We sell robot kits and spare parts online to hobbyists and schools, and need a serial bus micro servo of our own for small arms, legs and wheeled robots.
Most returns in this class are for stripped drives, pulled leads and units dead on arrival.

1. At 6 V: 0.226 N m stalled, 0.069 N m in steady use (350 g on a 20 mm arm), and 600 degrees a second unloaded.
2. Holds any commanded angle over 300 degrees in steps of a third of a degree or finer, and also turns endlessly as a wheel drive. Free play at the shaft: 1 degree at most.
3. Drops into our existing panels: opening 23.6 by 12.4 mm, 2 mm screw holes 28.6 mm apart, output axis 8.6 mm from the nearer hole. At most 19 mm deep behind the panel's front face, 14 mm proud of it and 36 mm long overall.
4. Takes the horns we stock: 20-tooth spline, 3.95 mm outside, central M2 screw. Users push them on by thumb, with up to 50 N.
5. At most 15 g with its lead.
6. Runs on 4.8 to 8.4 V. Half-duplex TTL serial on one data wire, up to 1 Mbit/s, reporting position, speed, load and voltage. Three-way 5264-pattern plug, 2.5 mm pitch, reaching 120 mm from the case.
7. Indoor, dry use from -15 to 70 °C.
8. A limb jammed for 10 seconds at full command must leave the servo working.
9. Posted in a padded bag: survives a 1 m drop, and a 20 N tug on the lead.
10. 100,000 a year, at no more than US$4.50 each ex works.

The maker is a small-actuator firm with its own assembly line and the usual suppliers for plastics, castings, pressed and sintered parts, machining, gears, heat treatment, springs, magnets, motors and electronics.

**Design reasoning**

**Torque through a 12 mm case**

The panel opening sets everything. It leaves me a body of 23.2 by 12.0 mm, and the stall torque has to come out of that. A brushed iron-core motor of 8 by 10 by 12 mm fits and is cheap. It gives 1.1 mN m stalled at 1.0 A on 6 V, and 37,000 rpm free. For 0.226 N m I need a reduction near 300.

The supply goes up to 8.4 V, where the stalled motor would draw 1.0 × 8.4/6 = 1.4 A. The controller will hold it to 1.1 A. Allowing for the 0.15 A it draws free, that is 1.1 × 0.95/0.85 = 1.23 mN m, or about 0.26 N m at the output. I size the train for that figure.

Where does the motor go? Lying along the case, it takes 12 mm plus 2.4 mm of shaft. The output axis is fixed 5.7 mm off the middle, so even in a body that filled the opening, a sensor 7 mm over its flats leaves only 11.0 + 5.7 - 3.5 = 13.2 mm beside it. Under the sensor there may be room, but the motor would need a crown gear. Standing upright at the end away from the output, the motor takes 8 mm of length and drives plain spur gears. The sensor then hangs under the output, and one board lies beneath both.

Three meshes would need 6.75 to 1 each, so 9 teeth driving 61. The case holds wheels of about 10.2 mm, which means module 0.165. Even if the height saved widened the output teeth to 4 mm, they would see about 260 MPa, with a tooth only 0.37 mm deep in a moulded axle spacing. That leaves too little for a knocked limb. I take four meshes: 8:50 at module 0.2, then 9:33 three times at module 0.3. That is 6.25 × 3.667³ = 308 to 1. At an assumed 91% a mesh, 1.1 mN m × 308 × 0.686 = 0.23 N m. Free speed is 37,000/308 = 120 rpm, or 720 degrees a second, which the controller holds to 600.

The gears stack on two axes 6.3 mm apart: a fixed 1.2 mm pin, and the output's own 1.48 mm axle, on which the second gear idles. Pinions this small would be undercut, so I shift them out by half a module and the wheels in by as much. The wheels then measure 10.2 mm; unshifted, the 33-tooth ones would be 10.5 mm, and wheel 3 and the output gear would touch the drafted housing.

**Which wheels must be steel**

The output gear carries 260/4.95 = 52.5 N at its teeth. Over a 2.7 mm face, with a form factor of 0.3, that is 52.5/(2.7 × 0.3 × 0.3) = 216 MPa. Brass has a fatigue strength near 140 MPa, so this wheel is alloy steel. Wheel 3 comes to 134 MPa, too close for brass, and is steel too. Wheel 2 sees 66 MPa and wheel 1 39 MPa; both are brass, which cuts fast. Steel at 30 HRC can still be hobbed as bought. Pinions 2 and 3 work harder than their wheels, so they are hardened after hobbing. The quench moves their bores, so these are honed afterwards, to 0.02 mm of play. The module 0.2 teeth come ready-made, on drawn pinion wire and gear stock.

Wheels 1 to 3 press onto stubs of their pinions' teeth, which bite like a knurl. Wheel 1 is only 0.6 mm thick and would not stand square on a press fit alone, so its pinion is staked over it.

The output is three pieces: a steel gear, a brass shaft cut from drawn spline rod, and a hardened axle. The shaft's press fit in the gear needs 2 × 260/(0.15 × π × 2.8² × 4.6) = 31 MPa of pressure to carry the stall. It is drawn 0.025 mm tight, and the shaft's seat is held within 0.007 mm.

**Bearings, thumb and angle**

Ball bearings would eat the price, so all bearings are plain. The gear's 3.98 mm journal runs in a bronze bush in the top case. Tooth force and a load on a 20 mm arm put about 60 N on it, or 60/(4 × 1.5) = 10 MPa. The axle runs in a 3.3 mm long boss of the middle case, at about 5 MPa.

A thumb on the horn pushes the shaft onto a nylon washer, through gear 2 and onto that boss. The washer sees about 32 MPa at 50 N. The sensor sees nothing, because its hollow shaft slides on a flat at the axle's end. A pull on the horn goes into the bush, which is pressed in from inside against a lip.

For the angle, a magnet and a Hall chip would read the whole turn without wear. A potentiometer without end stops costs less, and the price aim decides for it. Its track covers 330 degrees, so 300 leave 15 spare at each end. The controller's 12-bit converter reads the track in steps of 330/4,096 = 0.08 degrees.

**Three mouldings and a lead**

Halves split along the axes would cut every bearing seat in two. I split the case across them instead. The top case holds the bush and the pin's upper end, and carries the ears. The middle case is the gear deck, with motor and sensor below it. The cover holds the board. At 100,000 a year all three are moulded, in 30% glass-filled nylon, with half a degree of draft and walls of mostly 0.8 mm. They thin to 0.6 mm where the wheels run close to the output end.

Four 1 by 18 mm screws go up through cover and middle case and reach 3.3 mm into the top case. They also clamp the board between ribs.

The lead has three 1.1 mm cores. As the cover slides on, its jaw pinches them to about 0.85 mm against a tongue of the middle case. A slack loop and a bead of glue lie between that and the solder, so a tug should stop at the jaw.

The board carries the controller, a four-MOSFET bridge, a 3.3 V regulator and a current shunt. The firmware, still to be written, is to drop the drive to 20% after 2 s of stall and open the bridge above 80 °C.

Assembly starts with the top case open side up. Bush and pin go in, then the output with its axle standing up. Gear 3, the shims, gear 2 and gear 1 drop onto pin and axle. The middle case closes the train. Sensor, motor, board with lead, cover and screws follow, and the label last. Four screws open the base, but motor and sensor are soldered to the board, so a faulty servo is swapped whole.

**Against the brief**

- Stall torque: 0.23 N m worked out, a thin margin that rests on the 91% and on a low resistance of lead and bridge; to be tested. Steady 0.069 N m: 30% of the motor's stall torque; heating to be tested.
- Speed: 720 degrees a second before friction in the train, which leaves a sixth to spare; to be tested.
- Range and endless turning: the train and the track allow both; to be tested once the firmware is written. Steps: the converter resolves 0.08 degrees; whether the shaft follows each step is to be tested. The 30-degree gap in the track is blind, so the firmware must estimate position and speed across it; the track wears, so its life in endless turning has to be proved before release.
- Free play: met at the drawn sizes only, by 0.02 degrees, and missed with the honed bores at the top of their band; to be measured. The teeth alone give 0.22 degrees. All bearing plays, added the worst way, give (0.04 + 0.06/3.667 + 0.06/3.667² + 0.03/3.667³)/4.65 rad = 0.76 degrees more, so 0.98 in all. With 0.03 mm of play in pinions 2 and 3, as the quench would leave them, it would be 1.2. The honed bores may each come out 0.006 mm wider, which adds (0.006 + 0.012/3.667 + 0.006/3.667²)/4.65 rad = 0.12 degrees and makes it 1.1. So pinions 2 and 3 must be honed closer, which the model doesn't have yet: 0.01 mm of play would take off 0.2 degrees and leave 0.9 at the top of the band. Other tolerances and wear can add more, and still closer fits would risk binding in a moulded axle spacing, so drag and play are to be measured before release.
- Panel: met. 23.2 by 12.1 mm over the label in an opening of 23.6 by 12.4, 16.6 mm deep (limit 19), 11.9 mm proud (14), 32.4 mm long (36); 2 mm holes 28.6 mm apart, and the axis 14.3 - 5.7 = 8.6 mm from the nearer.
- Horns: spline and thread met, with 20 teeth, 3.95 mm outside and M2; the 50 N push on the moulded deck is to be tested.
- Mass: about 13 g estimated; to be weighed.
- Supply, bus and reports: the board provides for them; to be tested once the firmware is written.
- Plug and reach: met, with a three-way 5264 plug at 2.5 mm and about 128 mm of free lead for the 120 asked.
- Temperature: missed above about 35 °C in steady turning, else to be tested. At 70 °C only 10 degrees remain before the cut-out, and the gear pin's upper seat takes about 40/(1.2 × 1.0) = 33 MPa in warm nylon. The case is not sealed. Turning at 6 V against the steady load, the servo draws 6 × 0.4 = 2.4 W and gives out 0.6 W; the other 1.8 W warms 24 cm² of case, at an assumed loss of 17 W/m² per degree, by about 1.8/(17 × 0.0024) = 44 degrees. Release waits for the buyer's answer: would a lighter duty do above 35 °C?
- Ten-second jam: to be tested. It relies on firmware, as there is no fuse or motor thermistor. If that hangs in a stall, 8.4 × 1.4 = 12 W can burn fingers or start a fire, so the controller has a watchdog with its own clock. When the program stops, the watchdog resets the controller, and resistors at the gates hold the bridge open until a new command comes. This is to be tested before release, in a stall with the program halted.
- Drop and tug: to be tested.
- Stripped drives and dead units: not shown. The tooth load of a knocked limb has to be worked out, and a running test of every servo added to the assembly line.
- Price: not costed; suppliers' quotes are needed before release. The brushed motor, potentiometer, plain bearings, moulded case and ready-toothed stock serve it.

The model that follows has neither the closer honing yet nor anything against the heat of steady turning above 35 °C.

design.py (build123d, millimetres) builds the pieces and their assembly, and ends with product, the parts list, where each made piece names the folder of its shop programs. Its other words: bodies: what moves as one, the first standing still; joins: how the copies of a body hold; joints: a tree, each at 0 in the pose drawn; couples: gears, screws, belts and cables; cables: drawn only; order: each copy with the way it comes from, and how far; show: about six seconds of the product at work; stands: false if it is held, hung or bolted down; mounted: what a wall, door or bench holds; set: formed after fitting; in_place: wound, tied or threaded where it sits; yearly: how many are made in a year; spec: the ratings, loads, sizes and flows of such a product; drives: what moves each axis; tools: tool points with their payload; tolerances: datums, sizes and fits that matter, by piece. Part 1 of 2:

FILE: design.py
"""Serial bus micro servo: a motor, four spur meshes, a potentiometer and a controller in a three-part moulded case."""
import math
from functools import cache

from build123d import *


LENGTH, WIDTH, HEIGHT = 23.2, 12, 25.5
CORNER_R, EDGE_R, SEAM_BREAK = 0.4, 0.2, 0.08
WALL, DRAFT, INSIDE_R, FLOOR_R = 0.8, 0.5, 0.25, 0.15
LEAN = math.tan(math.radians(DRAFT))
LOWER_SEAM, UPPER_SEAM = 5.6, 15.6
OUTPUT_X, CENTRES = 5.7, 6.3
PIN_X = OUTPUT_X - CENTRES

# Top case
SHOULDER_Z, NOSE_Z, SLOPE_X, SLOPE_R = 21.4, 20.4, -4, 25
TURRET_D, LOBE_D, TURRET_Z, WEB_Z = 11.9, 5.8, 25.1, 23.1
COLLAR_D, COLLAR_HOLE = 6.2, 4.1
PIP_D, PIP_H, CREASE_R = 2.3, 0.25, 0.3
PANEL_X, PANEL_L, PANEL_W, PANEL_DEPTH = -8.1, 6, 10.2, 0.2
DIMPLE_X, DIMPLE_D, DIMPLE_DEPTH, DIMPLE_STUB = -8, 2.2, 0.35, 1
SLOPE = (SHOULDER_Z - NOSE_Z) / (SLOPE_X + LENGTH / 2)
DIMPLE_Z = SHOULDER_Z - PANEL_DEPTH - (SLOPE_X - DIMPLE_X) * SLOPE
EAR_SPAN, EAR_W, EAR_R, EAR_Z, EAR_T = 32.4, 11, 0.8, 16.6, 1.6
EAR_TOP = EAR_Z + EAR_T
PARTING_Z = EAR_TOP - EDGE_R
EAR_RIM, EAR_POCKET, EAR_BOSS, EAR_EDGE_R = 0.6, 0.7, 3.4, 0.15
EJECTOR_X, EJECTOR_Y, EJECTOR_D, EJECTOR_DEPTH = 13.6, 3.3, 2, 0.05
MOUNT_PITCH, MOUNT_D = 28.6, 2
BUSH_OD, BUSH_ID, BUSH_L, BUSH_Z, BUSH_GRIP = 5.6, 4, 1.6, 23.2, 0.06
LOBE_CEILING, WHEEL_ROOM_D = 23.4, 10.56

# Case screws
SCREW_X, SCREW_Y, SCREW_SEAT = 10.4, 4.8, 0.9
SCREW_HEAD_D, SCREW_HEAD_H, CROSS_D, CROSS_W = 1.9, 0.8, 1.5, 0.35
SCREW_D, SCREW_PITCH, SCREW_L, SCREW_THREAD, SCREW_SHANK = 1, 0.35, 18, 5, 0.85
SCREW_CLEAR, SCREW_PILOT, PILOT_DEPTH = 1.05, 0.8, 3.9
POST_R = 1.1
SCREWS = [(sx * SCREW_X, sy * SCREW_Y) for sx in (1, -1) for sy in (1, -1)]

# Middle case
DECK_Z, DECK_TOP, SPIGOT_PLAY = 15.3, 16.1, 0.05
PIN_D, PIN_L, PIN_Z, PIN_GRIP, PIN_SPARE = 1.2, 10, 14.6, 0.015, 0.2  # tight in two blind seats
PIN_BOSS_D, THRUST_D, THRUST_H = 2.8, 2.6, 0.1
POT_Z, BRIDGE_W, AXLE_BOSS_D, AXLE_BOSS_Z = 14.9, 5.2, 3.1, 14  # the boss is the output's lower bearing, and bears a push on the horn
CROSS_WALL_Z, POCKET_PLAY = 9.5, 0.1
RIB_W, RIB_Y, RIB_X, CRUSH = 1, 4.3, 7.5, 0.04  # ribs are drawn by CRUSH into what they grip
POT_RIB_Z, POT_RIB_LEAD = 12.4, 0.3
SLOT_W, SLOT_Z, SLOT_X = 4, 2.1, 9.5
TONGUE_PLAY = 0.05
FOOT = (UPPER_SEAM - LOWER_SEAM) * LEAN  # what the draft takes off each side at the lower seam
TONGUE_X = LENGTH / 2 - FOOT - SEAM_BREAK - WALL  # its inner face

# Bottom cover and label
RECESS_R = 1.1
JAW_GAP, JAW_TOP, JAW_LEAD = 0.85, 4, 0.5  # the jaw pinches the lead against the tongue
JAW_X = TONGUE_X - JAW_GAP
LABEL_L, LABEL_H, LABEL_R, LABEL_T, LABEL_Z = 20.4, 12, 1.4, 0.1, 11.7

# Gear train: module, pinion teeth, wheel teeth; 308 to 1
MESHES = [(0.2, 8, 50), (0.3, 9, 33), (0.3, 9, 33), (0.3, 9, 33)]
PRESSURE_ANGLE, SHIFT, TIP_CUT = 20, 0.5, 0.1  # pinions are shifted out and their tips cut back, wheels are shifted in, in modules
BACKLASH, RUNNING_PLAY = 0.005, 0.02  # off each pinion's teeth, and in each bearing; under load the plays add to the backlash
WHEEL_BACKLASH = (0.03, 0.02, 0.02, BACKLASH)  # off each wheel's teeth: the fast meshes run free in the moulded case, the output's stays close
PINIONS = [dict(module=m, teeth=z, shift=SHIFT, backlash=BACKLASH) for m, z, _ in MESHES]
WHEELS = [dict(module=m, teeth=z, shift=-SHIFT, backlash=thinning) for (m, _, z), thinning in zip(MESHES, WHEEL_BACKLASH)]
RATIOS = [wheel / pinion for _, pinion, wheel in MESHES]
END_PLAY, GEAR_PLAY, WHEEL_GAP = 0.05, 0.08, 0.4  # each gear has GEAR_PLAY over it; wheels that overlap stand WHEEL_GAP apart
SHIM_T, SHIM_D = 0.2, 2.2
SEAT_D, SEAT_GRIP, LEAD_IN = 2.8, 0.025, 0.1  # a wheel's seat: stubs of the pinion's teeth, which bite as a knurl
WHEEL_CHAMFER, STAKE_D, STAKE_T, STAKE_TAIL = 0.1, 3.5, 0.1, 0.2
WHEEL_T = {1: 0.6, 2: 0.8, 3: 1.3}
GEAR_X = {1: PIN_X, 2: OUTPUT_X, 3: PIN_X}
# The wheels' undersides; 4 is the output gear
GEAR_Z = {n: DECK_TOP + THRUST_H + STAKE_T + sum(WHEEL_T[k] + WHEEL_GAP for k in range(1, n)) + GEAR_PLAY * (n > 2) for n in (1, 2, 3, 4)}
GEAR_TOP = {1: GEAR_Z[3] - SHIM_T - GEAR_PLAY, 2: GEAR_Z[4] - SHIM_T - GEAR_PLAY, 3: LOBE_CEILING - GEAR_PLAY}
PINION_L = {n: GEAR_TOP[n] - GEAR_Z[n] - t for n, t in WHEEL_T.items()}
MOTOR_PINION_L, MOTOR_PINION_Z, MOTOR_PINION_GRIP = 1.4, 16.1, 0.012

# Output: the 20T, 3.95 servo spline with an M2 horn screw
SPLINE_TIP, SPLINE_D, SPLINE_L, SPLINE_CHAMFER = 28.5, 3.95, 2.3, 0.25
SPLINE_TEETH, SPLINE_ROOT, FLUTE_R, NECK_D = 20, 3.55, 0.25, 3.5
HORN_THREAD, HORN_PITCH, HORN_MOUTH = 2, 0.4, 2.4
HORN_ARM = 20
HORN_DEPTH, HORN_DRILL, HORN_DRILL_DEPTH = 3.6, 1.6, 5.2
OUTPUT_Z = GEAR_Z[4]
OUTPUT_L = SPLINE_TIP - OUTPUT_Z
OUTPUT_GEAR_T, OUTPUT_GEAR_L, OUTPUT_BORE, OUTPUT_GRIP, OUTPUT_BAND = 2.7, 4.8, 2.8, 0.025, 0.007
JOURNAL_D, HUB_D = BUSH_ID - RUNNING_PLAY, 5.5
HUB_TOP = BUSH_Z - GEAR_PLAY - OUTPUT_Z
AXLE_BORE, AXLE_L, AXLE_Z, AXLE_GRIP, AXLE_CHAMFER = 1.5, 12, 11.2, 0.015, 0.2
AXLE_D = AXLE_BORE - RUNNING_PLAY
PEG_L, PEG_FLAT = 2.6, 0.45  # the flat on the axle's end, and how far it lies from the axis
GEAR_BORE = {1: PIN_D + RUNNING_PLAY, 2: AXLE_D + RUNNING_PLAY, 3: PIN_D + RUNNING_PLAY}  # 2 and 3 are honed after hardening, as the quench moves them

# Motor: flat-sided can of the M10 size
MOTOR_X = PIN_X - MESHES[0][0] * (MESHES[0][1] + MESHES[0][2]) / 2
MOTOR_D, MOTOR_FLATS, MOTOR_L, MOTOR_CAP, MOTOR_TAIL = 10, 8, 12, 1.5, 0.5
MOTOR_NOSE_D, MOTOR_NOSE_H, MOTOR_SHAFT, MOTOR_SHAFT_L = 4, 0.6, 0.8, 2.4
CAN_WALL, ARMATURE_D, ARMATURE_L, COMMUTATOR_D, AIR_GAP = 0.4, 6.4, 6.5, 2, 0.2
TAG_Y, TAG_W, TAG_T, TAG_HOLE = 3.5, 0.8, 0.2, 1
MOTOR_PLAY = 0.01
MOTOR_PINION_BORE = MOTOR_SHAFT - MOTOR_PINION_GRIP
CROSS_WALL_X = MOTOR_X + MOTOR_FLATS / 2 + POCKET_PLAY
CAN_L = MOTOR_L - MOTOR_CAP - MOTOR_TAIL

# Potentiometer: endless, clipped under the deck; its hollow shaft floats in the body and slides on the axle's flat
POT_D, POT_FLATS, POT_H, POT_PLAY = 8.6, 7, 3.6, 0.1
POT_SHAFT, POT_SHAFT_L = 3, 2.3
HOOK_Y, HOOK_T, HOOK_W, HOOK_BARB, HOOK_H, HOOK_PLAY = 4.4, 0.5, 2, 0.35, 0.8, 0.05
LEG_X, LEG_PITCH, LEG_W, LEG_T, LEG_HOLE = 1.4, 2, 0.5, 0.3, 0.7
WIPER_D, WIPER_T, WIPER_Z = 6, 1, -2.8

# Control board, clamped between the ribs of the middle case and those of the cover
BOARD_TAIL_X, BOARD_HEAD_X, BOARD_W, BOARD_T, BOARD_Z = -10.5, 8.5, 10, 0.8, 2.2  # it lies clear of the motor's tail
BOARD_NOTCH_X, BOARD_NOTCH_Y, BOARD_R, TAIL_L = -9.1, 3.5, 0.5, 0.5
BOARD_TOP = BOARD_Z + BOARD_T
BOARD_RIBS = (CROSS_WALL_X + WALL, RIB_X)
PAD_L, PAD_W, PAD_T = 7, 4.8, 0.1
WIRE_X, WIRE_HOLE, CORE_PITCH = 3.4, 0.6, 1.25
BEAD_L, BEAD_W, BEAD_H, BEAD_R = 1.9, 4.6, 1, 0.3
TAG_HOLES = [(MOTOR_X, side * TAG_Y) for side in (1, -1)]
LEG_HOLES = [(LEG_X, k * LEG_PITCH) for k in (-1, 0, 1)]
WIRE_HOLES = [(WIRE_X, k * CORE_PITCH) for k in (-1, 0, 1)]  # ground, supply, data
BOARD_OUTLINE = [(x, side * y) for side in (1, -1)
                 for x, y in [(BOARD_HEAD_X, BOARD_W / 2), (BOARD_NOTCH_X, BOARD_W / 2), (BOARD_NOTCH_X, BOARD_NOTCH_Y + BOARD_R),
                              (BOARD_NOTCH_X - BOARD_R, BOARD_NOTCH_Y), (BOARD_TAIL_X, BOARD_NOTCH_Y)][::side]]

# Lead and plug: 5264 pattern, three ways at 2.5
CORE_D, EXIT_X, PLUG_PITCH = 1.1, 10.35, 2.5
LOOP_Z = 5  # inside the case the lead makes a slack loop from this height
PLUG_AT, PLUG_TURN = (-38.55, -42.75, 0), 23.5
PLUG_L, NOSE_L, NOSE_W, NOSE_H, BLOCK_W, BLOCK_H = 7.6, 4.4, 8.2, 3.5, 8.5, 3.9
FLANGE_W, FLANGE_T, FLANGE_DROP, PLUG_PIN_Z, PLUG_PIN_D = 10.1, 0.7, 1.1, 2.6, 0.9
COMB_L, COMB_H, PLUG_GATE_D, PLUG_R = 1.2, 1.8, 0.7, 0.5
NOSE_R, PLUG_GROOVE, CATCH_Y, CATCH_Z, CATCH_L, CATCH_H = 0.8, 0.45, 2.1, 0.6, 1.2, 0.3
CONTACT_W, CONTACT_H, CONTACT_L, CONTACT_Y, CONTACT_Z, CONTACT_T = 1.8, 2.3, 6.2, 0.7, 1.9, 0.2
LEAD = [(10.5, 3, 6, 98, 0), (8.5, 7.5, 6, 122, -5), (5.4, 11.4, 5.8, 136, -5), (-3.1, 17.7, 5.2, 146, -5), (-12.3, 23.6, 4.6, 154, -5),
        (-19, 25.6, 4.2, 174, -5), (-28.2, 24.6, 3.8, 194, -5), (-40.4, 20.4, 3.2, 206, -5), (-50, 13.9, 2.8, 226, -5),
        (-54.5, 6.3, 2.5, 252, 0), (-55.6, -2.1, 2.3, 277, 25), (-52.8, -11.5, 2.4, 292, 45), (-49.7, -18.5, 2.7, 293, 55), (-47.6, -24, 3.2, 293, 65)]

LOW = (Align.CENTER, Align.CENTER, Align.MIN)
HIGH = (Align.CENTER, Align.CENTER, Align.MAX)


def level(z):
    return Plane.XY.offset(z)


def tip_diameter(module, teeth, shift, **_):
    return module * (teeth + 2 + 2 * shift - 2 * TIP_CUT * (shift > 0))


def toothed(module, teeth, shift, backlash):
    """The outline of involute teeth, one of them on +x."""
    alpha = math.radians(PRESSURE_ANGLE)
    base, root = module * teeth / 2 * math.cos(alpha), module * (teeth / 2 - 1.25 + shift)
    top, start = tip_diameter(module, teeth, shift) / 2, max(base, root)
    thickness = module * (math.pi / 2 + 2 * shift * math.tan(alpha)) - backlash
    involute = lambda a: math.tan(a) - a
    half = lambda r: thickness / (module * teeth) + involute(alpha) - involute(math.acos(min(base / r, 1)))
    polar = lambda r, a: (r * math.cos(a), r * math.sin(a))
    radii, pitch = [start + (top - start) * f for f in (0, 0.1, 0.3, 0.6, 1)], math.tau / teeth
    edges = []
    for middle in (k * pitch for k in range(teeth)):
        for side in (-1, 1):
            edges.append(Edge.make_spline([polar(r, middle + side * half(r)) for r in radii]))
            if start > root:
                edges.append(Edge.make_line(polar(root, middle + side * half(start)), polar(start, middle + side * half(start))))
        edges.append(Edge.make_three_point_arc(*(polar(top, middle + side * half(top)) for side in (-1, 0, 1))))
        edges.append(Edge.make_three_point_arc(*(polar(root, middle + a) for a in (half(start), pitch / 2, pitch - half(start)))))
    return Face(Wire(edges))


def corner_blocks(radius, corner=POST_R):
    """Four blocks that fill the case's corners, rounded about the screws."""
    reach = 3
    with BuildSketch() as blocks:
        with Locations([(x + math.copysign(reach - radius, x), y + math.copysign(reach - radius, y)) for x, y in SCREWS]):
            RectangleRounded(2 * reach, 2 * reach, corner)
    return blocks.sketch


def case_outline():
    with BuildSketch() as outline:
        RectangleRounded(LENGTH, WIDTH, CORNER_R)
    return outline.sketch


def room_outline(inset=0.0, post=POST_R):
    """The inside of the case between its walls and screw posts."""
    posts = corner_blocks(post)
    with BuildSketch() as room:
        Rectangle(LENGTH - 2 * (WALL + inset), WIDTH - 2 * (WALL + inset))
        add(posts, mode=Mode.SUBTRACT)
        fillet([v for v in room.vertices() if max(abs(v.X) - LENGTH / 2, abs(v.Y) - WIDTH / 2) > -WALL - inset - END_PLAY], INSIDE_R)
    return room.sketch


def above_roof(drop=0.0):
    """All that lies over the shoulder and its slope, lowered by drop."""
    with BuildPart() as space:
        with BuildSketch(Plane.XZ) as side:
            with Locations((0, -drop)):
                Polygon((-LENGTH, SHOULDER_Z - SLOPE * (SLOPE_X + LENGTH)), (SLOPE_X, SHOULDER_Z), (LENGTH, SHOULDER_Z), (LENGTH, SPLINE_TIP), (-LENGTH, SPLINE_TIP), align=None)
            fillet(side.vertices().filter_by_position(Axis.X, SLOPE_X - 1, SLOPE_X + 1), SLOPE_R)
        extrude(amount=WIDTH, both=True)
    return space.part


def drafted(d, z0, z1, x=0.0, y=0.0, angle=DRAFT):
    """A round boss or hole, d across at z0, that narrows toward z1."""
    return Solid.make_cone(d / 2, d / 2 - abs(z1 - z0) * math.tan(math.radians(angle)), abs(z1 - z0), Plane((x, y, z0), z_dir=(0, 0, z1 - z0)))


def tapered(outline, z0, z1):
    """The outline, true to size at z0, extruded to z1 with draft."""
    start = Plane((0, 0, z0), z_dir=(0, 0, z1 - z0))
    prisms = [Solid.extrude(Pos(Z=z0) * face, (0, 0, z1 - z0)) for face in outline.faces()]
    return Part([prism.draft([side for side in prism.faces() if abs(side.normal_at().Z) < 0.5], start, DRAFT) for prism in prisms])


def dimple(place):
    """A round dimple with its stub, sunk along -z of place."""
    with BuildPart() as sunk:
        add(drafted(DIMPLE_D + 0.3, 0.2, -DIMPLE_DEPTH, angle=35))
        add(drafted(DIMPLE_STUB, -DIMPLE_DEPTH, -DIMPLE_DEPTH / 2, angle=20), mode=Mode.SUBTRACT)
    return place * sunk.part


def web_outline(inset=0.0):
    """The webs lie on the tangents from lobe to turret."""
    r0, r1 = LOBE_D / 2 - END_PLAY - inset, TURRET_D / 2 - 2 * END_PLAY - inset
    sine = (r1 - r0) / CENTRES
    cosine = math.sqrt(1 - sine**2)
    with BuildSketch() as plan:
        Polygon(*[(x - r * sine, side * r * cosine) for x, r, side in ((PIN_X, r0, -1), (OUTPUT_X, r1, -1), (OUTPUT_X, r1, 1), (PIN_X, r0, 1))], align=None)
    return plan.sketch


@cache
def top_skin():
    """The top case as a solid. The mould parts just under the ears' upper face."""
    roof, web = above_roof(), web_outline()
    slope = (0, -math.degrees(math.atan(SLOPE)), 0)
    gate = dimple(Location((DIMPLE_X, 0, DIMPLE_Z), slope))
    with BuildPart() as panel:  # its edge is bevelled
        with BuildSketch(Location((PANEL_X, 0, DIMPLE_Z + (PANEL_X - DIMPLE_X) * SLOPE), slope)):
            RectangleRounded(PANEL_L - PANEL_DEPTH, PANEL_W - PANEL_DEPTH, EDGE_R)
        extrude(amount=2 * PANEL_DEPTH, taper=-35)
    with BuildPart() as turret:
        add([drafted(TURRET_D + 2 * (SHOULDER_Z - EAR_TOP) * LEAN, EAR_TOP, TURRET_Z, OUTPUT_X), drafted(LOBE_D, EAR_TOP, TURRET_Z, PIN_X)])
        fillet([edge for edge in turret.edges() if edge.bounding_box().size.Z > 1 and abs(edge.center().Y) > 1], CREASE_R)
        fillet(turret.edges().group_by(Axis.Z)[-1], EDGE_R)
        add(drafted(COLLAR_D, TURRET_Z, HEIGHT, OUTPUT_X, angle=45))
        add(drafted(PIP_D, TURRET_Z, TURRET_Z + PIP_H, PIN_X, angle=45))
    with BuildPart() as webs:
        add(tapered(web, NOSE_Z, WEB_Z))
        fillet(webs.edges().group_by(Axis.Z)[-1], EDGE_R)
    with BuildPart() as ears:
        with BuildSketch(mode=Mode.PRIVATE) as plan:
            RectangleRounded(EAR_SPAN, EAR_W, EAR_R)
        add([tapered(plan.sketch, PARTING_Z, EAR_TOP), tapered(plan.sketch, PARTING_Z, EAR_Z)])
        fillet(ears.edges().group_by(Axis.Z)[-1] + ears.edges().group_by(Axis.Z)[0], EAR_EDGE_R)
        with BuildSketch(level(EAR_Z)):
            RectangleRounded(EAR_SPAN - 2 * EAR_RIM, EAR_W - 2 * EAR_RIM, EAR_R - EAR_RIM)
            with GridLocations(MOUNT_PITCH, 0, 2, 1):
                Circle(EAR_BOSS / 2, mode=Mode.SUBTRACT)
        extrude(amount=EAR_POCKET, mode=Mode.SUBTRACT)
        with Locations((0, 0, EAR_Z + EAR_POCKET)), GridLocations(2 * EJECTOR_X, 2 * EJECTOR_Y, 2, 2):  # the ejector pins' lands
            Cylinder(EJECTOR_D / 2, EJECTOR_DEPTH, align=LOW, mode=Mode.SUBTRACT)
    with BuildPart() as skin:
        add(tapered(case_outline(), PARTING_Z, TURRET_Z))
        add(roof, mode=Mode.SUBTRACT)
        rim = [edge for face in skin.faces() if abs(face.normal_at().Z) < 0.5 for edge in face.edges() if edge.bounding_box().min.Z > EAR_TOP + 1]
        fillet(rim, EDGE_R)
        add(tapered(case_outline(), PARTING_Z, UPPER_SEAM))
        chamfer(skin.edges().group_by(Axis.Z)[0], SEAM_BREAK)
        add([ears.part, turret.part, webs.part])
        add([panel.part, gate], mode=Mode.SUBTRACT)
    return skin.part


def make_top_case():
    skin, outline, ceiling, web = top_skin(), room_outline(), above_roof(WALL + PANEL_DEPTH), web_outline(WALL + LEAD_IN)
    with BuildPart() as room:
        add(tapered(outline, UPPER_SEAM, SHOULDER_Z))
        add(ceiling, mode=Mode.SUBTRACT)
        fillet([edge for face in room.faces() if abs(face.normal_at().Z) < 0.5 for edge in face.edges() if edge.bounding_box().min.Z > EAR_TOP], FLOOR_R)
        add(tapered(web, NOSE_Z - 1, WEB_Z - WALL))
        add(drafted(DIMPLE_D + 2 * WALL, DIMPLE_Z - DIMPLE_DEPTH, DIMPLE_Z - WALL - DIMPLE_DEPTH - PANEL_DEPTH, DIMPLE_X, angle=30), mode=Mode.SUBTRACT)
        drum = drafted(WHEEL_ROOM_D, UPPER_SEAM, TURRET_Z - WALL, OUTPUT_X)  # running room for wheel 2 and the output gear
        add(drum.fillet(INSIDE_R, drum.edges().group_by(Axis.Z)[-1]))
        add(drafted(WHEEL_ROOM_D, UPPER_SEAM, GEAR_Z[3] + WHEEL_T[3] + 3 * GEAR_PLAY, PIN_X))  # and for wheels 1 and 3
        add(drafted(BUSH_OD + 2 * WALL, TURRET_Z - WALL, BUSH_Z + LEAD_IN, OUTPUT_X), mode=Mode.SUBTRACT)
        add(drafted(LOBE_D - 2 * WALL, NOSE_Z - 1, LOBE_CEILING, PIN_X))
    with BuildPart() as case:
        add(skin)
        add(room.part, mode=Mode.SUBTRACT)
        with Locations(Plane((OUTPUT_X, 0, BUSH_Z + LEAD_IN), z_dir=(0, 0, -1))):  # the bush's seat, and the lip that it stops on
            CounterSinkHole((BUSH_OD - BUSH_GRIP) / 2, BUSH_OD / 2 + LEAD_IN, BUSH_L - LEAD_IN, 90)
            Hole(COLLAR_HOLE / 2, HEIGHT - BUSH_Z)
        with Locations(Plane((PIN_X, 0, LOBE_CEILING), z_dir=(0, 0, -1))):  # upper seat of the gear pin
            CounterSinkHole((PIN_D - PIN_GRIP) / 2, PIN_D / 2 + LEAD_IN, PIN_Z + PIN_L - LOBE_CEILING, 90)
        with Locations([Plane((x, y, UPPER_SEAM), z_dir=(0, 0, -1)) for x, y in SCREWS]):
            CounterSinkHole(SCREW_PILOT / 2, SCREW_D / 2 + END_PLAY, PILOT_DEPTH, 60)
        with Locations((0, 0, EAR_Z)), GridLocations(MOUNT_PITCH, 0, 2, 1):
            Cylinder(MOUNT_D / 2, EAR_T, align=LOW, mode=Mode.SUBTRACT)
    return case.part


@cache
def deck_spigot():
    """The raised deck that centres the top case, with the thrust land of gear 1 and the boss that gear 2 stands on."""
    outline = room_outline(SPIGOT_PLAY, POST_R + SPIGOT_PLAY)
    with BuildPart() as boss:  # hollowed on one side to clear wheel 1
        add(drafted(AXLE_BOSS_D, DECK_TOP, GEAR_Z[2], OUTPUT_X))
        add(drafted(tip_diameter(**WHEELS[0]) + 3 * LEAD_IN, GEAR_Z[2], DECK_TOP, PIN_X), mode=Mode.SUBTRACT)
    with BuildPart() as spigot:
        add(tapered(outline, UPPER_SEAM, DECK_TOP))
        chamfer(spigot.edges().group_by(Axis.Z)[-1], 2 * LEAD_IN)
        add([drafted(THRUST_D, DECK_TOP, DECK_TOP + THRUST_H, PIN_X, angle=30), boss.part])
    return spigot.part


def deck_bores():
    """The gear pin's lower seat and the axle's bearing, each with its lead-in."""
    bores = []
    for x, d, bottom, top, lead in ((PIN_X, PIN_D - PIN_GRIP, PIN_Z - PIN_SPARE, DECK_TOP + THRUST_H, 2 * LEAD_IN), (OUTPUT_X, AXLE_BORE, AXLE_BOSS_Z, GEAR_Z[2], LEAD_IN)):
        with BuildPart() as bore:
            with Locations((x, 0, bottom)):
                Cylinder(d / 2, top - bottom, align=LOW)
            add(drafted(d + lead, top, top - lead, x, angle=30))
        bores.append(bore.part)
    return bores


def screw_ways():
    return [drafted(SCREW_CLEAR + 2 * FOOT, UPPER_SEAM, LOWER_SEAM, x, y) for x, y in SCREWS]


def board_ribs():
    """The plan of the four ribs that the board is clamped by."""
    with BuildSketch() as plan:
        with Locations([(x, side * (RIB_Y + (WIDTH - WALL) / 2) / 2) for x in BOARD_RIBS for side in (1, -1)]):
            Rectangle(RIB_W, (WIDTH - WALL) / 2 - RIB_Y)
    return plan.sketch


def side_ribs():
    """They run on past the lower seam, where they centre the bottom cover, and end on the board."""
    inside_cover, plan = tapered(room_outline(SPIGOT_PLAY), LOWER_SEAM, 0), board_ribs()
    with BuildPart() as free:
        add(inside_cover)
        with Locations((0, 0, LOWER_SEAM)):
            Box(LENGTH, WIDTH, HEIGHT, align=LOW)
    with BuildPart() as ribs:
        add(tapered(plan, DECK_Z, BOARD_TOP))
        add(free.part, mode=Mode.INTERSECT)
    return ribs.part


def pot_ribs():
    """Four round-nosed crush ribs that grip the potentiometer's flats, so that it cannot turn."""
    nose, root = POT_FLATS / 2 - CRUSH, WIDTH / 2 - WALL / 4
    with BuildPart() as ribs:
        with BuildSketch(level(POT_RIB_Z)):
            with Locations((OUTPUT_X, 0)), GridLocations(2 * (RIB_X - OUTPUT_X), nose + root, 2, 2):
                SlotOverall(root - nose, WALL, rotation=90)
        extrude(amount=DECK_Z - POT_RIB_Z)
        chamfer(ribs.edges().group_by(Axis.Z)[0], POT_RIB_LEAD)
    return ribs.part


def make_middle_case():
    spigot, bores, outline, ribs = deck_spigot(), deck_bores(), room_outline(FOOT), [side_ribs(), pot_ribs()]
    with BuildPart() as relief:  # room in the side walls for the round of the motor
        add(drafted(MOTOR_D + 2 * (POCKET_PLAY + FOOT), LOWER_SEAM, DECK_Z, MOTOR_X))
        with Locations((MOTOR_X, 0)):
            Box(MOTOR_FLATS / 2, WIDTH, HEIGHT, align=LOW, mode=Mode.INTERSECT)
    with BuildPart() as case:
        add(tapered(case_outline(), UPPER_SEAM, LOWER_SEAM))
        chamfer(case.edges().group_by(Axis.Z)[0], SEAM_BREAK)
        room = tapered(outline, LOWER_SEAM, DECK_Z).solid()
        add([room.fillet(FLOOR_R, room.edges().group_by(Axis.Z)[-1]), relief.part], mode=Mode.SUBTRACT)
        add(spigot)
        with BuildSketch(mode=Mode.PRIVATE) as pocket:  # the motor's flats stand between a cross wall and two ribs
            with Locations((CROSS_WALL_X, 0)):
                Rectangle(WALL + 2 * END_PLAY, WIDTH - WALL, align=(Align.MIN, Align.CENTER))
            with Locations((MOTOR_X - MOTOR_FLATS / 2 - POCKET_PLAY - WALL / 2, 0)), GridLocations(0, MOTOR_FLATS / 2, 1, 2):
                Rectangle(WALL, RIB_W)
        add(tapered(pocket.sketch, DECK_Z, CROSS_WALL_Z))
        add(ribs)
        with Locations((OUTPUT_X, 0, POT_Z)):
            Box(BRIDGE_W, WIDTH - WALL, DECK_Z - POT_Z, align=LOW)
        pilot = drafted(AXLE_BOSS_D, POT_Z, AXLE_BOSS_Z, OUTPUT_X)  # the bearing's lower end centres the potentiometer
        add(pilot.chamfer(2 * LEAD_IN, None, pilot.edges().group_by(Axis.Z)[0]))
        with BuildSketch(mode=Mode.PRIVATE) as tongue:  # the tongue closes the lead slot
            with Locations((TONGUE_X + WALL / 2, 0)):
                Rectangle(WALL, SLOT_W - 2 * TONGUE_PLAY)
        add(tapered(tongue.sketch, LOWER_SEAM, SLOT_Z))
        add(drafted(PIN_BOSS_D, DECK_Z, PIN_Z - PIN_SPARE - WALL, PIN_X))
        add(bores, mode=Mode.SUBTRACT)
        with Locations(Plane((MOTOR_X, 0, DECK_Z), z_dir=(0, 0, -1))):  # the motor's pilot, size for size
            CounterSinkHole(MOTOR_NOSE_D / 2, MOTOR_NOSE_D / 2 + LEAD_IN, DECK_TOP - DECK_Z, 90)
        with BuildSketch(level(POT_Z)):  # windows for the potentiometer's hooks
            with Locations((OUTPUT_X, 0)), GridLocations(0, 2 * (HOOK_Y + HOOK_PLAY - HOOK_T), 1, 2):
                Rectangle(HOOK_W + 2 * HOOK_PLAY, 2 * HOOK_T)
        extrude(amount=DECK_TOP - POT_Z, mode=Mode.SUBTRACT)
        add(screw_ways(), mode=Mode.SUBTRACT)
    return case.part


@cache
def cover_skin():
    """The bottom cover as a solid, with the recesses for the screw heads and the mouth of the lead slot."""
    recesses, gate = corner_blocks(RECESS_R), dimple(Location((DIMPLE_X, 0, 0), (180, 0, 0)))
    with BuildPart() as skin:
        add(tapered(case_outline(), LOWER_SEAM, 0))
        fillet(skin.edges().group_by(Axis.Z)[0], EDGE_R / 2)
        extrude(recesses, amount=SCREW_SEAT, mode=Mode.SUBTRACT)
        add(gate, mode=Mode.SUBTRACT)
        with BuildSketch(Plane.XZ):
            Polygon((SLOT_X, 0), (LENGTH, 0), (LENGTH, SLOT_Z), (JAW_X, SLOT_Z), (SLOT_X + SLOT_Z * LEAN, SLOT_Z - JAW_LEAD), align=None)
        extrude(amount=SLOT_W / 2, both=True, mode=Mode.SUBTRACT)
    return skin.part


def make_bottom_cover():
    skin, outline, corners, ribs = cover_skin(), room_outline(), corner_blocks(RECESS_R + WALL, RECESS_R + WALL), board_ribs()
    with BuildPart() as ledges:  # an even wall round the screw heads' recesses, clear of the parts under the board
        extrude(corners, amount=SCREW_SEAT + WALL)
        chamfer(ledges.edges().group_by(Axis.Z)[-1], WALL / 2)
    with BuildPart() as jaw:  # it spans the posts; its ramp wedges the lead against the tongue as the cover slides on
        with BuildSketch(Plane.XZ):
            back = SLOT_X - WALL
            Polygon((back, 0), (JAW_X, 0), (JAW_X, JAW_TOP - 2 * JAW_LEAD), (JAW_X - JAW_LEAD, JAW_TOP), (back + JAW_TOP * LEAN, JAW_TOP), align=None)
        extrude(amount=SCREW_Y - POST_R / 2, both=True)
    with BuildPart() as room:
        add(tapered(outline, LOWER_SEAM, WALL))
        fillet(room.edges().group_by(Axis.Z)[0], FLOOR_R)
        add(ledges.part, mode=Mode.SUBTRACT)
        add([tapered(ribs, 0, BOARD_Z + CRUSH), jaw.part], mode=Mode.SUBTRACT)
        add(drafted(DIMPLE_D + 2 * WALL, WALL, WALL + DIMPLE_DEPTH, DIMPLE_X, angle=45), mode=Mode.SUBTRACT)
    with BuildPart() as cover:
        add(skin)
        add(room.part, mode=Mode.SUBTRACT)
        with BuildSketch(level(SLOT_Z)):  # the tongue's slot, open to the seam
            with Locations((JAW_X, 0)):
                Rectangle(SLOT_W, SLOT_W, align=(Align.MIN, Align.CENTER))
        extrude(amount=LOWER_SEAM - SLOT_Z, taper=-DRAFT, mode=Mode.SUBTRACT)
        with Locations([(x, y, SCREW_SEAT) for x, y in SCREWS]):
            Cylinder(SCREW_CLEAR / 2, LOWER_SEAM - SCREW_SEAT, align=LOW, mode=Mode.SUBTRACT)
    return cover.part


def make_label():
    with BuildPart() as label:
        with BuildSketch():
            RectangleRounded(LABEL_L, LABEL_H, LABEL_R)
        extrude(amount=LABEL_T)
    return label.part


def make_insulating_pad():
    with BuildPart() as pad:
        with BuildSketch():
            RectangleRounded(PAD_L, PAD_W, BOARD_R)
        extrude(amount=PAD_T)
    return pad.part


def make_lead_glue():
    """The bead that keeps the three cores from bending at their solder; z = 0 is the board's upper face."""
    with BuildPart() as bead:
        with Locations((WIRE_X, 0)):
            Box(BEAD_L, BEAD_W, BEAD_H, align=LOW)
        fillet(bead.edges().filter_by(Axis.Z), BEAD_R)
        with Locations(WIRE_HOLES):
            Hole(CORE_D / 2)
    return bead.part


def make_output_bush():
    """The output's upper bearing; its lower face takes a pull on the horn."""
    with BuildPart() as bush:
        Cylinder(BUSH_OD / 2, BUSH_L, align=LOW)
        chamfer(bush.edges().group_by(Axis.Z)[-1], LEAD_IN)
        with Locations(Plane.YX):
            CounterSinkHole(BUSH_ID / 2, BUSH_ID / 2 + LEAD_IN, counter_sink_angle=90)
    return bush.part


def make_motor_pinion():
    teeth = toothed(**PINIONS[0])
    with BuildPart() as pinion:
        extrude(teeth, amount=MOTOR_PINION_L, dir=(0, 0, 1))
        Hole(MOTOR_PINION_BORE / 2)
    return pinion.part


def make_wheel(n):
    """The wheel of compound gear n."""
    teeth = toothed(**WHEELS[n - 1])
    with BuildPart() as wheel:
        extrude(teeth, amount=WHEEL_T[n], dir=(0, 0, 1))
        with Locations((0, 0, WHEEL_T[n])):
            CounterSinkHole(SEAT_D / 2, SEAT_D / 2 + WHEEL_CHAMFER, counter_sink_angle=90)
    return wheel.part


def make_pinion(n, tail=0.0):
    """The pinion of compound gear n, its teeth turned down to stubs where it is pressed into its wheel, flush at z = 0; tail: stock for staking."""
    teeth = Pos(Z=-tail) * toothed(**PINIONS[n])
    with BuildPart() as pinion:
        with Locations((0, 0, WHEEL_T[n])):
            Cylinder((SEAT_D + SEAT_GRIP) / 2, WHEEL_T[n] + tail, align=HIGH)
            Cylinder(tip_diameter(**PINIONS[n]) / 2 + LEAD_IN, PINION_L[n], align=LOW)
        chamfer(pinion.edges().group_by(Axis.Z)[0], LEAD_IN)
        extrude(teeth, amount=tail + WHEEL_T[n] + PINION_L[n], dir=(0, 0, 1), mode=Mode.INTERSECT)
        Hole(GEAR_BORE[n] / 2)
    return pinion.part


def make_wheel_1():
    return make_wheel(1)


def make_wheel_2():
    return make_wheel(2)


def make_wheel_3():
    return make_wheel(3)


def make_pinion_1():
    """Its wheel is too thin to stand square on a press fit alone, so the seat's end is staked over it."""
    blank = make_pinion(1, STAKE_T)
    with BuildPart() as pinion:
        add(blank)
        Cylinder(STAKE_D / 2, STAKE_T, align=HIGH)
        Hole(GEAR_BORE[1] / 2)
    return pinion.part


def make_pinion_2():
    return make_pinion(2)


def make_pinion_3():
    return make_pinion(3)


def make_output_gear():
    """The last wheel; its hub is the journal that runs in the bush."""
    teeth = toothed(**WHEELS[3])
    with BuildPart() as gear:
        Cylinder(JOURNAL_D / 2, OUTPUT_GEAR_L, align=LOW)
        chamfer(gear.edges().group_by(Axis.Z)[-1], LEAD_IN)
        add(drafted(HUB_D + 2 * (HUB_TOP - OUTPUT_GEAR_T), OUTPUT_GEAR_T, HUB_TOP, angle=45))  # thrust face
        extrude(teeth, amount=OUTPUT_GEAR_T, dir=(0, 0, 1))
        with Locations((0, 0, OUTPUT_GEAR_L)):
            CounterSinkHole(OUTPUT_BORE / 2, OUTPUT_BORE / 2 + LEAD_IN, counter_sink_angle=90)
    return gear.part


def spline_outline():
    with BuildSketch() as outline:
        Circle(SPLINE_D / 2)
        with PolarLocations(SPLINE_ROOT / 2 + FLUTE_R, SPLINE_TEETH):
            Circle(FLUTE_R, mode=Mode.SUBTRACT)
    return outline.sketch


def make_output_shaft():
    """Cut from drawn spline rod and pressed into the output gear"""
    spline, spline_z, seat, tip = spline_outline(), OUTPUT_L - SPLINE_L, (OUTPUT_BORE + OUTPUT_GRIP) / 2, SPLINE_D / 2
    with BuildPart() as shaft:
        with BuildSketch(Plane.XZ):
            Polygon((0, 0), (seat - LEAD_IN, 0), (seat, LEAD_IN), (seat, OUTPUT_GEAR_L), (NECK_D / 2, OUTPUT_GEAR_L), (NECK_D / 2, spline_z + NECK_D / 2 - tip),
                    (tip + LEAD_IN, spline_z + LEAD_IN), (tip + LEAD_IN, OUTPUT_L - SPLINE_CHAMFER - LEAD_IN), (tip - SPLINE_CHAMFER, OUTPUT_L), (0, OUTPUT_L), align=None)
        revolve()
        extrude(spline, amount=OUTPUT_L, mode=Mode.INTERSECT)
        with Locations((0, 0, OUTPUT_L)):
            CounterSinkHole(HORN_THREAD / 2, HORN_MOUTH / 2, HORN_DEPTH, 90)
            Hole(HORN_DRILL / 2, HORN_DRILL_DEPTH)
        add(drafted(HORN_DRILL, OUTPUT_L - HORN_DRILL_DEPTH, OUTPUT_L - HORN_DRILL_DEPTH - 2 * LEAD_IN, angle=70), mode=Mode.SUBTRACT)  # the drill's point
        with Locations(Plane.YX):  # the axle's seat
            CounterSinkHole((AXLE_D - AXLE_GRIP) / 2, AXLE_D / 2 + LEAD_IN, counter_sink_angle=90)
    return shaft.part


def make_output_axle():
    """Pressed into the output shaft: gear 2 idles on it, it runs in the deck, and its flat turns the potentiometer."""
    with BuildPart() as axle:
        Cylinder(AXLE_D / 2, AXLE_L, align=LOW)
        chamfer(axle.edges().filter_by(GeomType.CIRCLE), AXLE_CHAMFER)
        with Locations((0, PEG_FLAT)):
            Box(AXLE_BORE, AXLE_BORE, PEG_L, align=(Align.CENTER, Align.MIN, Align.MIN), mode=Mode.SUBTRACT)
    return axle.part


def make_gear_pin():
    with BuildPart() as pin:
        Cylinder(PIN_D / 2, PIN_L, align=LOW)
        chamfer(pin.edges().filter_by(GeomType.CIRCLE), LEAD_IN)
    return pin.part


def make_shim(axle):
    with BuildPart() as shim:
        Cylinder(SHIM_D / 2, SHIM_T, align=LOW)
        Hole((axle + END_PLAY) / 2)
    return shim.part


def make_pin_shim():
    return make_shim(PIN_D)


def make_output_shim():
    return make_shim(AXLE_BORE)


def flatted(d, across, turn=0):
    """A circle with two flats that face along x, or along y if turned."""
    with BuildSketch() as shape:
        Circle(d / 2)
        Rectangle(across, 2 * d, rotation=turn, mode=Mode.INTERSECT)
    return shape.sketch


def make_motor_can():
    """Steel can with its two magnets; z = 0 is the front face."""
    section = flatted(MOTOR_D, MOTOR_FLATS)
    with BuildPart() as can:
        extrude(section, amount=-CAN_L)
        fillet(can.edges().group_by(Axis.Z)[-1], CAN_WALL)
        Cylinder(MOTOR_NOSE_D / 2, MOTOR_NOSE_H, align=LOW)
        with Locations((0, 0, -CAN_WALL)):
            Cylinder(ARMATURE_D / 2 + AIR_GAP, CAN_L, align=HIGH, mode=Mode.SUBTRACT)
        Hole((MOTOR_SHAFT + MOTOR_PLAY) / 2)
    return can.part


def make_motor_end_cap():
    section = flatted(MOTOR_D, MOTOR_FLATS)
    with BuildPart() as cap:
        extrude(section, amount=-MOTOR_CAP)
        Cylinder(MOTOR_NOSE_D / 2, MOTOR_CAP + MOTOR_TAIL, align=HIGH)
        Hole((MOTOR_SHAFT + MOTOR_PLAY) / 2, MOTOR_CAP)
        with GridLocations(0, 2 * TAG_Y, 1, 2):
            Box(TAG_W, TAG_T, MOTOR_CAP, align=HIGH, mode=Mode.SUBTRACT)
    return cap.part


def make_motor_tag():
    with BuildPart() as tag:
        Box(TAG_W, TAG_T, DECK_Z - CAN_L - BOARD_Z + TAIL_L, align=HIGH)
    return tag.part


def make_motor_rotor():
    """Shaft, three-pole armature and commutator."""
    with BuildPart() as rotor:
        with BuildSketch(level(-2 * CAN_WALL)):
            Circle(ARMATURE_D / 2)
            with PolarLocations(ARMATURE_D / 2, 3):
                SlotOverall(ARMATURE_D / 2, WALL, mode=Mode.SUBTRACT)
        extrude(amount=-ARMATURE_L)
        with Locations((0, 0, -CAN_WALL - END_PLAY)):
            Cylinder(COMMUTATOR_D / 2, CAN_L - CAN_WALL - 2 * END_PLAY, align=HIGH)
        with Locations((0, 0, MOTOR_SHAFT_L)):
            Cylinder(MOTOR_SHAFT / 2, MOTOR_SHAFT_L + CAN_L + MOTOR_CAP - END_PLAY, align=HIGH)
    return rotor.part


def make_potentiometer_body():
    """z = 0 bears on the deck; the legs stand on the -x side."""
    section, deck = flatted(POT_D, POT_FLATS, 90), DECK_TOP - POT_Z + HOOK_PLAY
    with BuildPart() as body:
        with BuildSketch():
            add(section)
            Rectangle(OUTPUT_X - LEG_X + LEG_W, 2 * LEG_PITCH + 3 * LEG_W, align=(Align.MAX, Align.CENTER))
        extrude(amount=-POT_H)
        with BuildSketch(Plane.YZ):  # two hooks
            inner = HOOK_Y - HOOK_T
            Polygon((0, -POT_H), (HOOK_Y, -POT_H), (HOOK_Y, deck), (HOOK_Y + HOOK_BARB, deck), (HOOK_Y - LEAD_IN, deck + HOOK_H), (inner, deck + HOOK_H),
                    (inner, HOOK_T - POT_H), (0, HOOK_T - POT_H), align=None)
            mirror(about=Plane.YZ)
        extrude(amount=HOOK_W / 2, both=True)
        with Locations((0, 0, WIPER_Z - END_PLAY)):
            Cylinder(WIPER_D / 2 + POT_PLAY, WIPER_T + 2 * END_PLAY, align=LOW, mode=Mode.SUBTRACT)
        Hole((POT_SHAFT + POT_PLAY) / 2)
        with Locations((LEG_X - OUTPUT_X, 0, -POT_H / 2)), GridLocations(0, LEG_PITCH, 1, 3):
            Box(LEG_T, LEG_W, POT_H, align=HIGH, mode=Mode.SUBTRACT)
    return body.part


def make_potentiometer_leg():
    with BuildPart() as leg:
        Box(LEG_T, LEG_W, POT_Z - POT_H / 2 - BOARD_Z + TAIL_L, align=HIGH)
    return leg.part

def make_potentiometer_shaft():
    """The hollow plastic shaft that carries the wiper; its D-hole hugs the axle's flat, and lets it slide endwise."""
    with BuildPart() as shaft:
        with Locations((0, 0, -POT_H)):
            Cylinder(POT_SHAFT / 2, POT_SHAFT_L, align=LOW)
        with Locations((0, 0, WIPER_Z)):
            Cylinder(WIPER_D / 2, WIPER_T, align=LOW)
        with BuildSketch():
            Circle(AXLE_D / 2)
            with Locations((0, PEG_FLAT)):
                Rectangle(AXLE_BORE, AXLE_BORE, align=(Align.CENTER, Align.MIN), mode=Mode.SUBTRACT)
        extrude(amount=-POT_H, mode=Mode.SUBTRACT)
        chamfer(shaft.faces().sort_by(Axis.Z)[-1].inner_wires()[0].edges(), 2 * LEAD_IN)
    return shaft.part


def make_control_board():
    with BuildPart() as board:
        with BuildSketch():
            Polygon(*BOARD_OUTLINE, align=None)
            for places, d in ((TAG_HOLES, TAG_HOLE), (LEG_HOLES, LEG_HOLE), (WIRE_HOLES, WIRE_HOLE)):
                with Locations(places):
                    Circle(d / 2, mode=Mode.SUBTRACT)
        extrude(amount=BOARD_T)
    return board.part


def make_case_screw():
    """Pan head with a cross recess; z = 0 bears on the cover."""
    with BuildPart() as screw:
        Cylinder(SCREW_HEAD_D / 2, SCREW_HEAD_H, align=LOW)
        fillet(screw.edges().group_by(Axis.Z)[-1], SCREW_HEAD_H / 2)
        Cylinder(SCREW_SHANK / 2, SCREW_L, align=HIGH)
        with Locations((0, 0, -SCREW_L)):
            Cylinder(SCREW_D / 2, SCREW_THREAD, align=LOW)
        chamfer(screw.edges().group_by(Axis.Z)[0], 2 * LEAD_IN)
        for plane in (Plane.XZ, Plane.YZ):
            with BuildSketch(plane):
                Polygon((-CROSS_W / 2, LEAD_IN), (CROSS_W / 2, LEAD_IN), (CROSS_D / 2, SCREW_HEAD_H), (-CROSS_D / 2, SCREW_HEAD_H), align=None)
            extrude(amount=CROSS_W / 2, both=True, mode=Mode.SUBTRACT)
    return screw.part


def make_plug_housing():
    """The mating face is y = 0, and the wires enter from +y."""
    front = (Align.CENTER, Align.MIN, Align.MIN)
    with BuildPart() as plug:
        with BuildSketch(Plane.XZ) as nose:  # three round lobes, between polarising grooves
            Rectangle(NOSE_W, NOSE_H, align=(Align.CENTER, Align.MIN))
            with Locations((0, NOSE_H)), GridLocations(PLUG_PITCH, 0, 2, 1):
                RegularPolygon(PLUG_GROOVE, 4, mode=Mode.SUBTRACT)
            fillet(nose.vertices().group_by(Axis.Y)[-1], NOSE_R)
        extrude(amount=-NOSE_L)
        with BuildSketch(level(CATCH_Z)):  # a catch on each side
            with Locations((0, CATCH_Y)), GridLocations(NOSE_W, 0, 2, 1):
                Ellipse(CATCH_H, CATCH_L / 2)
        extrude(amount=CATCH_L)
        with Locations((0, NOSE_L, 0)):
            Box(BLOCK_W, PLUG_L - NOSE_L, BLOCK_H, align=front)
        with Locations((0, PLUG_L - FLANGE_T, -FLANGE_DROP)):
            Box(FLANGE_W, FLANGE_T, BLOCK_H + FLANGE_DROP, align=front)
        fillet(plug.edges().filter_by(Axis.Y).group_by(Axis.Z)[-1], PLUG_R)
        with Locations((0, PLUG_L, 0)):  # the comb that parts the cores
            Box(NOSE_W, COMB_L, COMB_H, align=front)
        with Locations((0, (NOSE_L + PLUG_L) / 2, BLOCK_H)):  # its gate mark
            Hole(PLUG_GATE_D / 2, LEAD_IN)
        with BuildSketch(Plane.XZ.offset(-CONTACT_Y)):
            with Locations((0, CONTACT_Z)), GridLocations(PLUG_PITCH, 0, 3, 1):
                Rectangle(CONTACT_W, CONTACT_H)
        extrude(amount=-PLUG_L - COMB_L, mode=Mode.SUBTRACT)
        with Locations([Plane((k * PLUG_PITCH, 0, PLUG_PIN_Z), z_dir=(0, -1, 0)) for k in (-1, 0, 1)]):
            CounterSinkHole(PLUG_PIN_D / 2, PLUG_PIN_D / 2 + 2 * LEAD_IN, CONTACT_Y, 90)
    return plug.part


def make_plug_contact():
    """A socket box with a crimp barrel behind it, along +y."""
    box_l = CONTACT_L / 2
    with BuildPart() as contact:
        with BuildSketch(Plane.XZ):
            Rectangle(CONTACT_W, CONTACT_H)
            Rectangle(CONTACT_W - 2 * CONTACT_T, CONTACT_H - 2 * CONTACT_T, mode=Mode.SUBTRACT)
        extrude(amount=-box_l)
        with BuildSketch(Plane.XZ.offset(CONTACT_T - box_l)):
            Circle(CONTACT_W / 2 - END_PLAY)
            Circle(CORE_D / 2, mode=Mode.SUBTRACT)
        extrude(amount=box_l - CONTACT_T - CONTACT_L)
    return contact.part


LYING = Location((0, 0, WIDTH / 2), (90, 0, 0))
PLUG_TILT = math.degrees(math.atan(FLANGE_DROP / (PLUG_L - FLANGE_T)))
PLUG = Location(PLUG_AT, (0, 0, PLUG_TURN)) * Rot(X=PLUG_TILT)
AXIS = [0, -1, 0]


def placed(x, y, z, turn=0):
    return LYING * Location((x, y, z), (0, 0, turn))


def point(x, y, z, frame=LYING):
    return [round(v, 3) for v in (frame * Pos(x, y, z)).position]


def core(k):
    """The way of core k (-1 ground, 0 supply, 1 data): from its hole in the board round a slack loop, down between jaw and tongue, to its contact in the plug."""
    down_x, up, down = TONGUE_X - CORE_D / 2, AXIS, [0, 1, 0]
    radius, pinch_x = (down_x - WIRE_X) / 2, TONGUE_X - JAW_GAP / 2
    inside = [(WIRE_X, BOARD_TOP, up), (WIRE_X, LOOP_Z, up), (WIRE_X + radius, LOOP_Z + radius, [1, 0, 0]), (down_x, LOOP_Z, down), (pinch_x, SLOT_Z, down), (EXIT_X, 0, down)]
    way = [(point(x, k * CORE_PITCH, z), direction) for x, z, direction in inside]
    for x, y, z, heading, roll in LEAD:
        along = Vector(1, 0, 0).rotate(Axis.Z, heading)
        across = Vector(0, 0, CORE_D).rotate(Axis.X, -roll).rotate(Axis.Z, heading)
        way.append(([round(v, 2) for v in Vector(x, y, z) + across * k], [round(v, 3) for v in along]))
    inward = [round(v, 3) for v in Vector(0, -1, 0).rotate(Axis.X, PLUG_TILT).rotate(Axis.Z, PLUG_TURN)]
    way += [(point(k * PLUG_PITCH, y, CONTACT_Z, PLUG), inward) for y in (PLUG_L + COMB_L, CONTACT_Y + CONTACT_L - 1)]
    return [["case", at, direction] for at, direction in way]


if __name__ == "__main__":
    screw, tag, leg, contact = make_case_screw(), make_motor_tag(), make_potentiometer_leg(), make_plug_contact()
    label_place = LYING * Location((0, WIDTH / 2 - (UPPER_SEAM - LABEL_Z) * LEAN, LABEL_Z), (-90 - DRAFT, 0, 0))
    assembly = Compound(children=[
        LYING * make_middle_case(),  # Middle case-1
        LYING * make_top_case(),  # Top case-1
        LYING * make_bottom_cover(),  # Bottom cover-1
        *[placed(x, y, SCREW_SEAT, 20) * Rot(180, 0, 0) * screw for x, y in SCREWS],  # Case screw
        label_place * make_label(),  # Label-1
        placed(OUTPUT_X, 0, BUSH_Z) * make_output_bush(),  # Output bush-1
        placed(PIN_X, 0, PIN_Z) * make_gear_pin(),  # Gear pin-1
        placed(MOTOR_X, 0, DECK_Z) * make_motor_can(),  # Motor can-1
        placed(MOTOR_X, 0, DECK_Z - CAN_L) * make_motor_end_cap(),  # Motor end cap-1
        *[placed(x, y, DECK_Z - CAN_L) * tag for x, y in TAG_HOLES],  # Motor tag
        placed(MOTOR_X, 0, DECK_Z) * make_motor_rotor(),  # Motor rotor-1
        placed(MOTOR_X, 0, MOTOR_PINION_Z) * make_motor_pinion(),  # Motor pinion-1
        placed(GEAR_X[1], 0, GEAR_Z[1], 180 / WHEELS[0]["teeth"]) * make_wheel_1(),  # Wheel 1-1
        placed(GEAR_X[1], 0, GEAR_Z[1]) * make_pinion_1(),  # Pinion 1-1
        placed(GEAR_X[2], 0, GEAR_Z[2]) * make_wheel_2(),  # Wheel 2-1
        placed(GEAR_X[2], 0, GEAR_Z[2]) * make_pinion_2(),  # Pinion 2-1
        placed(GEAR_X[3], 0, GEAR_Z[3]) * make_wheel_3(),  # Wheel 3-1
        placed(GEAR_X[3], 0, GEAR_Z[3]) * make_pinion_3(),  # Pinion 3-1
        placed(PIN_X, 0, GEAR_Z[3] - SHIM_T) * make_pin_shim(),  # Pin shim-1
        placed(OUTPUT_X, 0, OUTPUT_Z - SHIM_T) * make_output_shim(),  # Output shim-1
        placed(OUTPUT_X, 0, OUTPUT_Z) * make_output_gear(),  # Output gear-1
        placed(OUTPUT_X, 0, OUTPUT_Z) * make_output_shaft(),  # Output shaft-1
        placed(OUTPUT_X, 0, AXLE_Z) * make_output_axle(),  # Output axle-1
        placed(OUTPUT_X, 0, POT_Z) * make_potentiometer_body(),  # Potentiometer body-1
        placed(OUTPUT_X, 0, POT_Z) * make_potentiometer_shaft(),  # Potentiometer shaft-1
        *[placed(x, y, POT_Z - POT_H / 2) * leg for x, y in LEG_HOLES],  # Potentiometer leg
        placed(0, 0, BOARD_Z) * make_control_board(),  # Control board-1
        placed(MOTOR_X, 0, BOARD_TOP) * make_insulating_pad(),  # Insulating pad-1
        placed(0, 0, BOARD_TOP) * make_lead_glue(),  # Lead glue-1
        PLUG * make_plug_housing(),  # Plug housing-1
        *[PLUG * Pos(k * PLUG_PITCH, CONTACT_Y, CONTACT_Z) * contact for k in (-1, 0, 1)],  # Plug contact
    ])

MOTOR = "brushed iron-core DC motor M10, 8 x 10 x 12, shaft 0.8, 6 V, 37000 rpm, 1 A and 1.1 mNm stalled"
POT = "endless carbon-film servo potentiometer 5k, 330 deg track, hollow shaft with D-hole 1.5"
PLUG_UNIT = "plug 5264, 3 ways at 2.5, 3 A, with crimped socket contacts"
CASE = {"material": "PA6-GF30", "finish": "#1d1c21 plastic"}
BRASS, STEEL = {"material": "brass C360", "finish": "brass"}, {"material": "alloy steel 42CrMo4", "finish": "steel"}
BRONZE = {"material": "phosphor bronze", "finish": "bronze"}
MOTOR_PARTS = ["Motor can-1", "Motor end cap-1", "Motor tag-1", "Motor tag-2", "Motor rotor-1"]
LEGS = [f"Potentiometer leg-{k}" for k in (1, 2, 3)]
SHAFT_SEAT = [(OUTPUT_BORE + OUTPUT_GRIP) / 2, 0, OUTPUT_GEAR_T]
FROM_TOP, FROM_BASE = {"from": AXIS, "travel": 20}, {"from": [0, 1, 0], "travel": 22}

product = {
    "name": "Serial bus micro servo",
    "yearly": 100000,
    "pieces": {
        "Top case": {"folder": "top_case", **CASE},
        "Middle case": {"folder": "middle_case", **CASE},
        "Bottom cover": {"folder": "bottom_cover", **CASE},
        "Label": {"folder": "label", "material": "PET", "finish": "#18181b plastic"},
        "Insulating pad": {"folder": "insulating_pad", "material": "PET", "finish": "#e0b040 plastic"},
        "Output bush": {"folder": "output_bush", **BRONZE},
        "Output gear": {"folder": "output_gear", **STEEL},
        "Output axle": {"folder": "output_axle", "material": "bearing steel 100Cr6", "finish": "steel"},
        "Output shaft": {"folder": "output_shaft", **BRASS,
                         "threads": [{"male": False, "d": HORN_THREAD, "pitch": HORN_PITCH, "from": [0, 0, OUTPUT_L], "to": [0, 0, OUTPUT_L - HORN_DEPTH]}]},
        "Motor pinion": {"folder": "motor_pinion", **BRASS},
        **{f"Wheel {n}": {"folder": f"wheel_{n}", **BRASS} for n in (1, 2)},
        "Wheel 3": {"folder": "wheel_3", **STEEL},
        "Pinion 1": {"folder": "pinion_1", **BRONZE, "set": True},
        **{f"Pinion {n}": {"folder": f"pinion_{n}", **STEEL} for n in (2, 3)},
        "Control board": {"folder": "control_board", "material": "FR4", "finish": "green"},
        "Gear pin": {"bought": "hardened and ground dowel pin 1.2 x 10", "material": "bearing steel 100Cr6", "finish": "steel", "grams": 0.09},
        "Pin shim": {"bought": "nylon thrust washer 1.25 x 2.2 x 0.2", "material": "PA6", "finish": "white plastic", "grams": 0.001},
        "Output shim": {"bought": "nylon thrust washer 1.55 x 2.2 x 0.2", "material": "PA6", "finish": "white plastic", "grams": 0.001},
        "Case screw": {"bought": "thread-forming pan head screw 1 x 18, cross recess PH000", "material": "steel, nickel plated", "finish": "nickel", "grams": 0.1,
                       "threads": [{"male": True, "d": SCREW_D, "pitch": -SCREW_PITCH, "from": [0, 0, SCREW_THREAD - SCREW_L], "to": [0, 0, -SCREW_L]}]},
        "Motor can": {"bought": MOTOR, "material": "steel, nickel plated", "finish": "nickel", "grams": 2.1},
        "Motor end cap": {"bought": MOTOR, "material": "PA6-GF30", "finish": "black plastic", "grams": 0.2},
        "Motor tag": {"bought": MOTOR, "material": "brass, tinned", "finish": "tin", "grams": 0.005},
        "Motor rotor": {"bought": MOTOR, "material": "steel and copper", "finish": "copper", "grams": 1.2},
        "Potentiometer body": {"bought": POT, "material": "acetal (POM)", "finish": "green plastic", "grams": 0.4},
        "Potentiometer shaft": {"bought": POT, "material": "acetal (POM)", "finish": "white plastic", "grams": 0.06},
        "Potentiometer leg": {"bought": POT, "material": "brass, tinned", "finish": "tin", "grams": 0.015},
        "Lead glue": {"bought": "black hot-melt adhesive resin", "material": "hot-melt resin", "finish": "black plastic", "grams": 0.007},
        "Plug housing": {"bought": PLUG_UNIT, "material": "PA6", "finish": "white plastic", "grams": 0.2},
        "Plug contact": {"bought": PLUG_UNIT, "material": "phosphor bronze, tinned", "finish": "tin", "grams": 0.05},
    },
    "bodies": {
        "case": ["Middle case-1"],
        "output": ["Output shaft-1", "Output gear-1", "Output axle-1", "Potentiometer shaft-1"],
        **{f"gear {n}": [f"Wheel {n}-1", f"Pinion {n}-1"] for n in (1, 2, 3)},
        "rotor": ["Motor rotor-1", "Motor pinion-1"],
    },
    "joins": [
        ["Output bush-1", "Top case-1", "press"],
        ["Motor can-1", "Middle case-1", "glue"],
        ["Potentiometer body-1", "Middle case-1", "snap"],  # the hooks hold it up, and the crush ribs keep it from turning
        *[["Gear pin-1", case, "press"] for case in ("Top case-1", "Middle case-1")],
        ["Motor pinion-1", "Motor rotor-1", "press"],
        *[["Output shaft-1", piece, "press"] for piece in ("Output gear-1", "Output axle-1")],
        ["Pinion 1-1", "Wheel 1-1", "stake"],
        *[[f"Pinion {n}-1", f"Wheel {n}-1", "press"] for n in (2, 3)],
        *[[lead, "Control board-1", "solder"] for lead in ["Motor tag-1", "Motor tag-2", *LEGS]],
        ["Insulating pad-1", "Control board-1", "glue"],
        ["Lead glue-1", "Control board-1", "glue"],
        *[["Label-1", case, "glue"] for case in ("Middle case-1", "Top case-1")],
    ],
    # These press fits carry the drive and turn the sensor; the thin brass and the gear's journal bear no tighter ones, so their bands are close.
    "tolerances": {
        "Output shaft": {"datums": [SHAFT_SEAT],
                         "features": [{"at": SHAFT_SEAT, "size": [-OUTPUT_BAND, 0]}, {"at": [(AXLE_D - AXLE_GRIP) / 2, 0, OUTPUT_GEAR_T / 2], "size": "H6"}]},
        "Motor pinion": {"features": [{"at": [MOTOR_PINION_BORE / 2, 0, MOTOR_PINION_L / 2], "size": "H6"}]},
        # Running bores, honed after hardening to keep the output's free play down
        **{f"Pinion {n}": {"features": [{"at": [GEAR_BORE[n] / 2, 0, WHEEL_T[n]], "size": "H6"}]} for n in (2, 3)},
    },
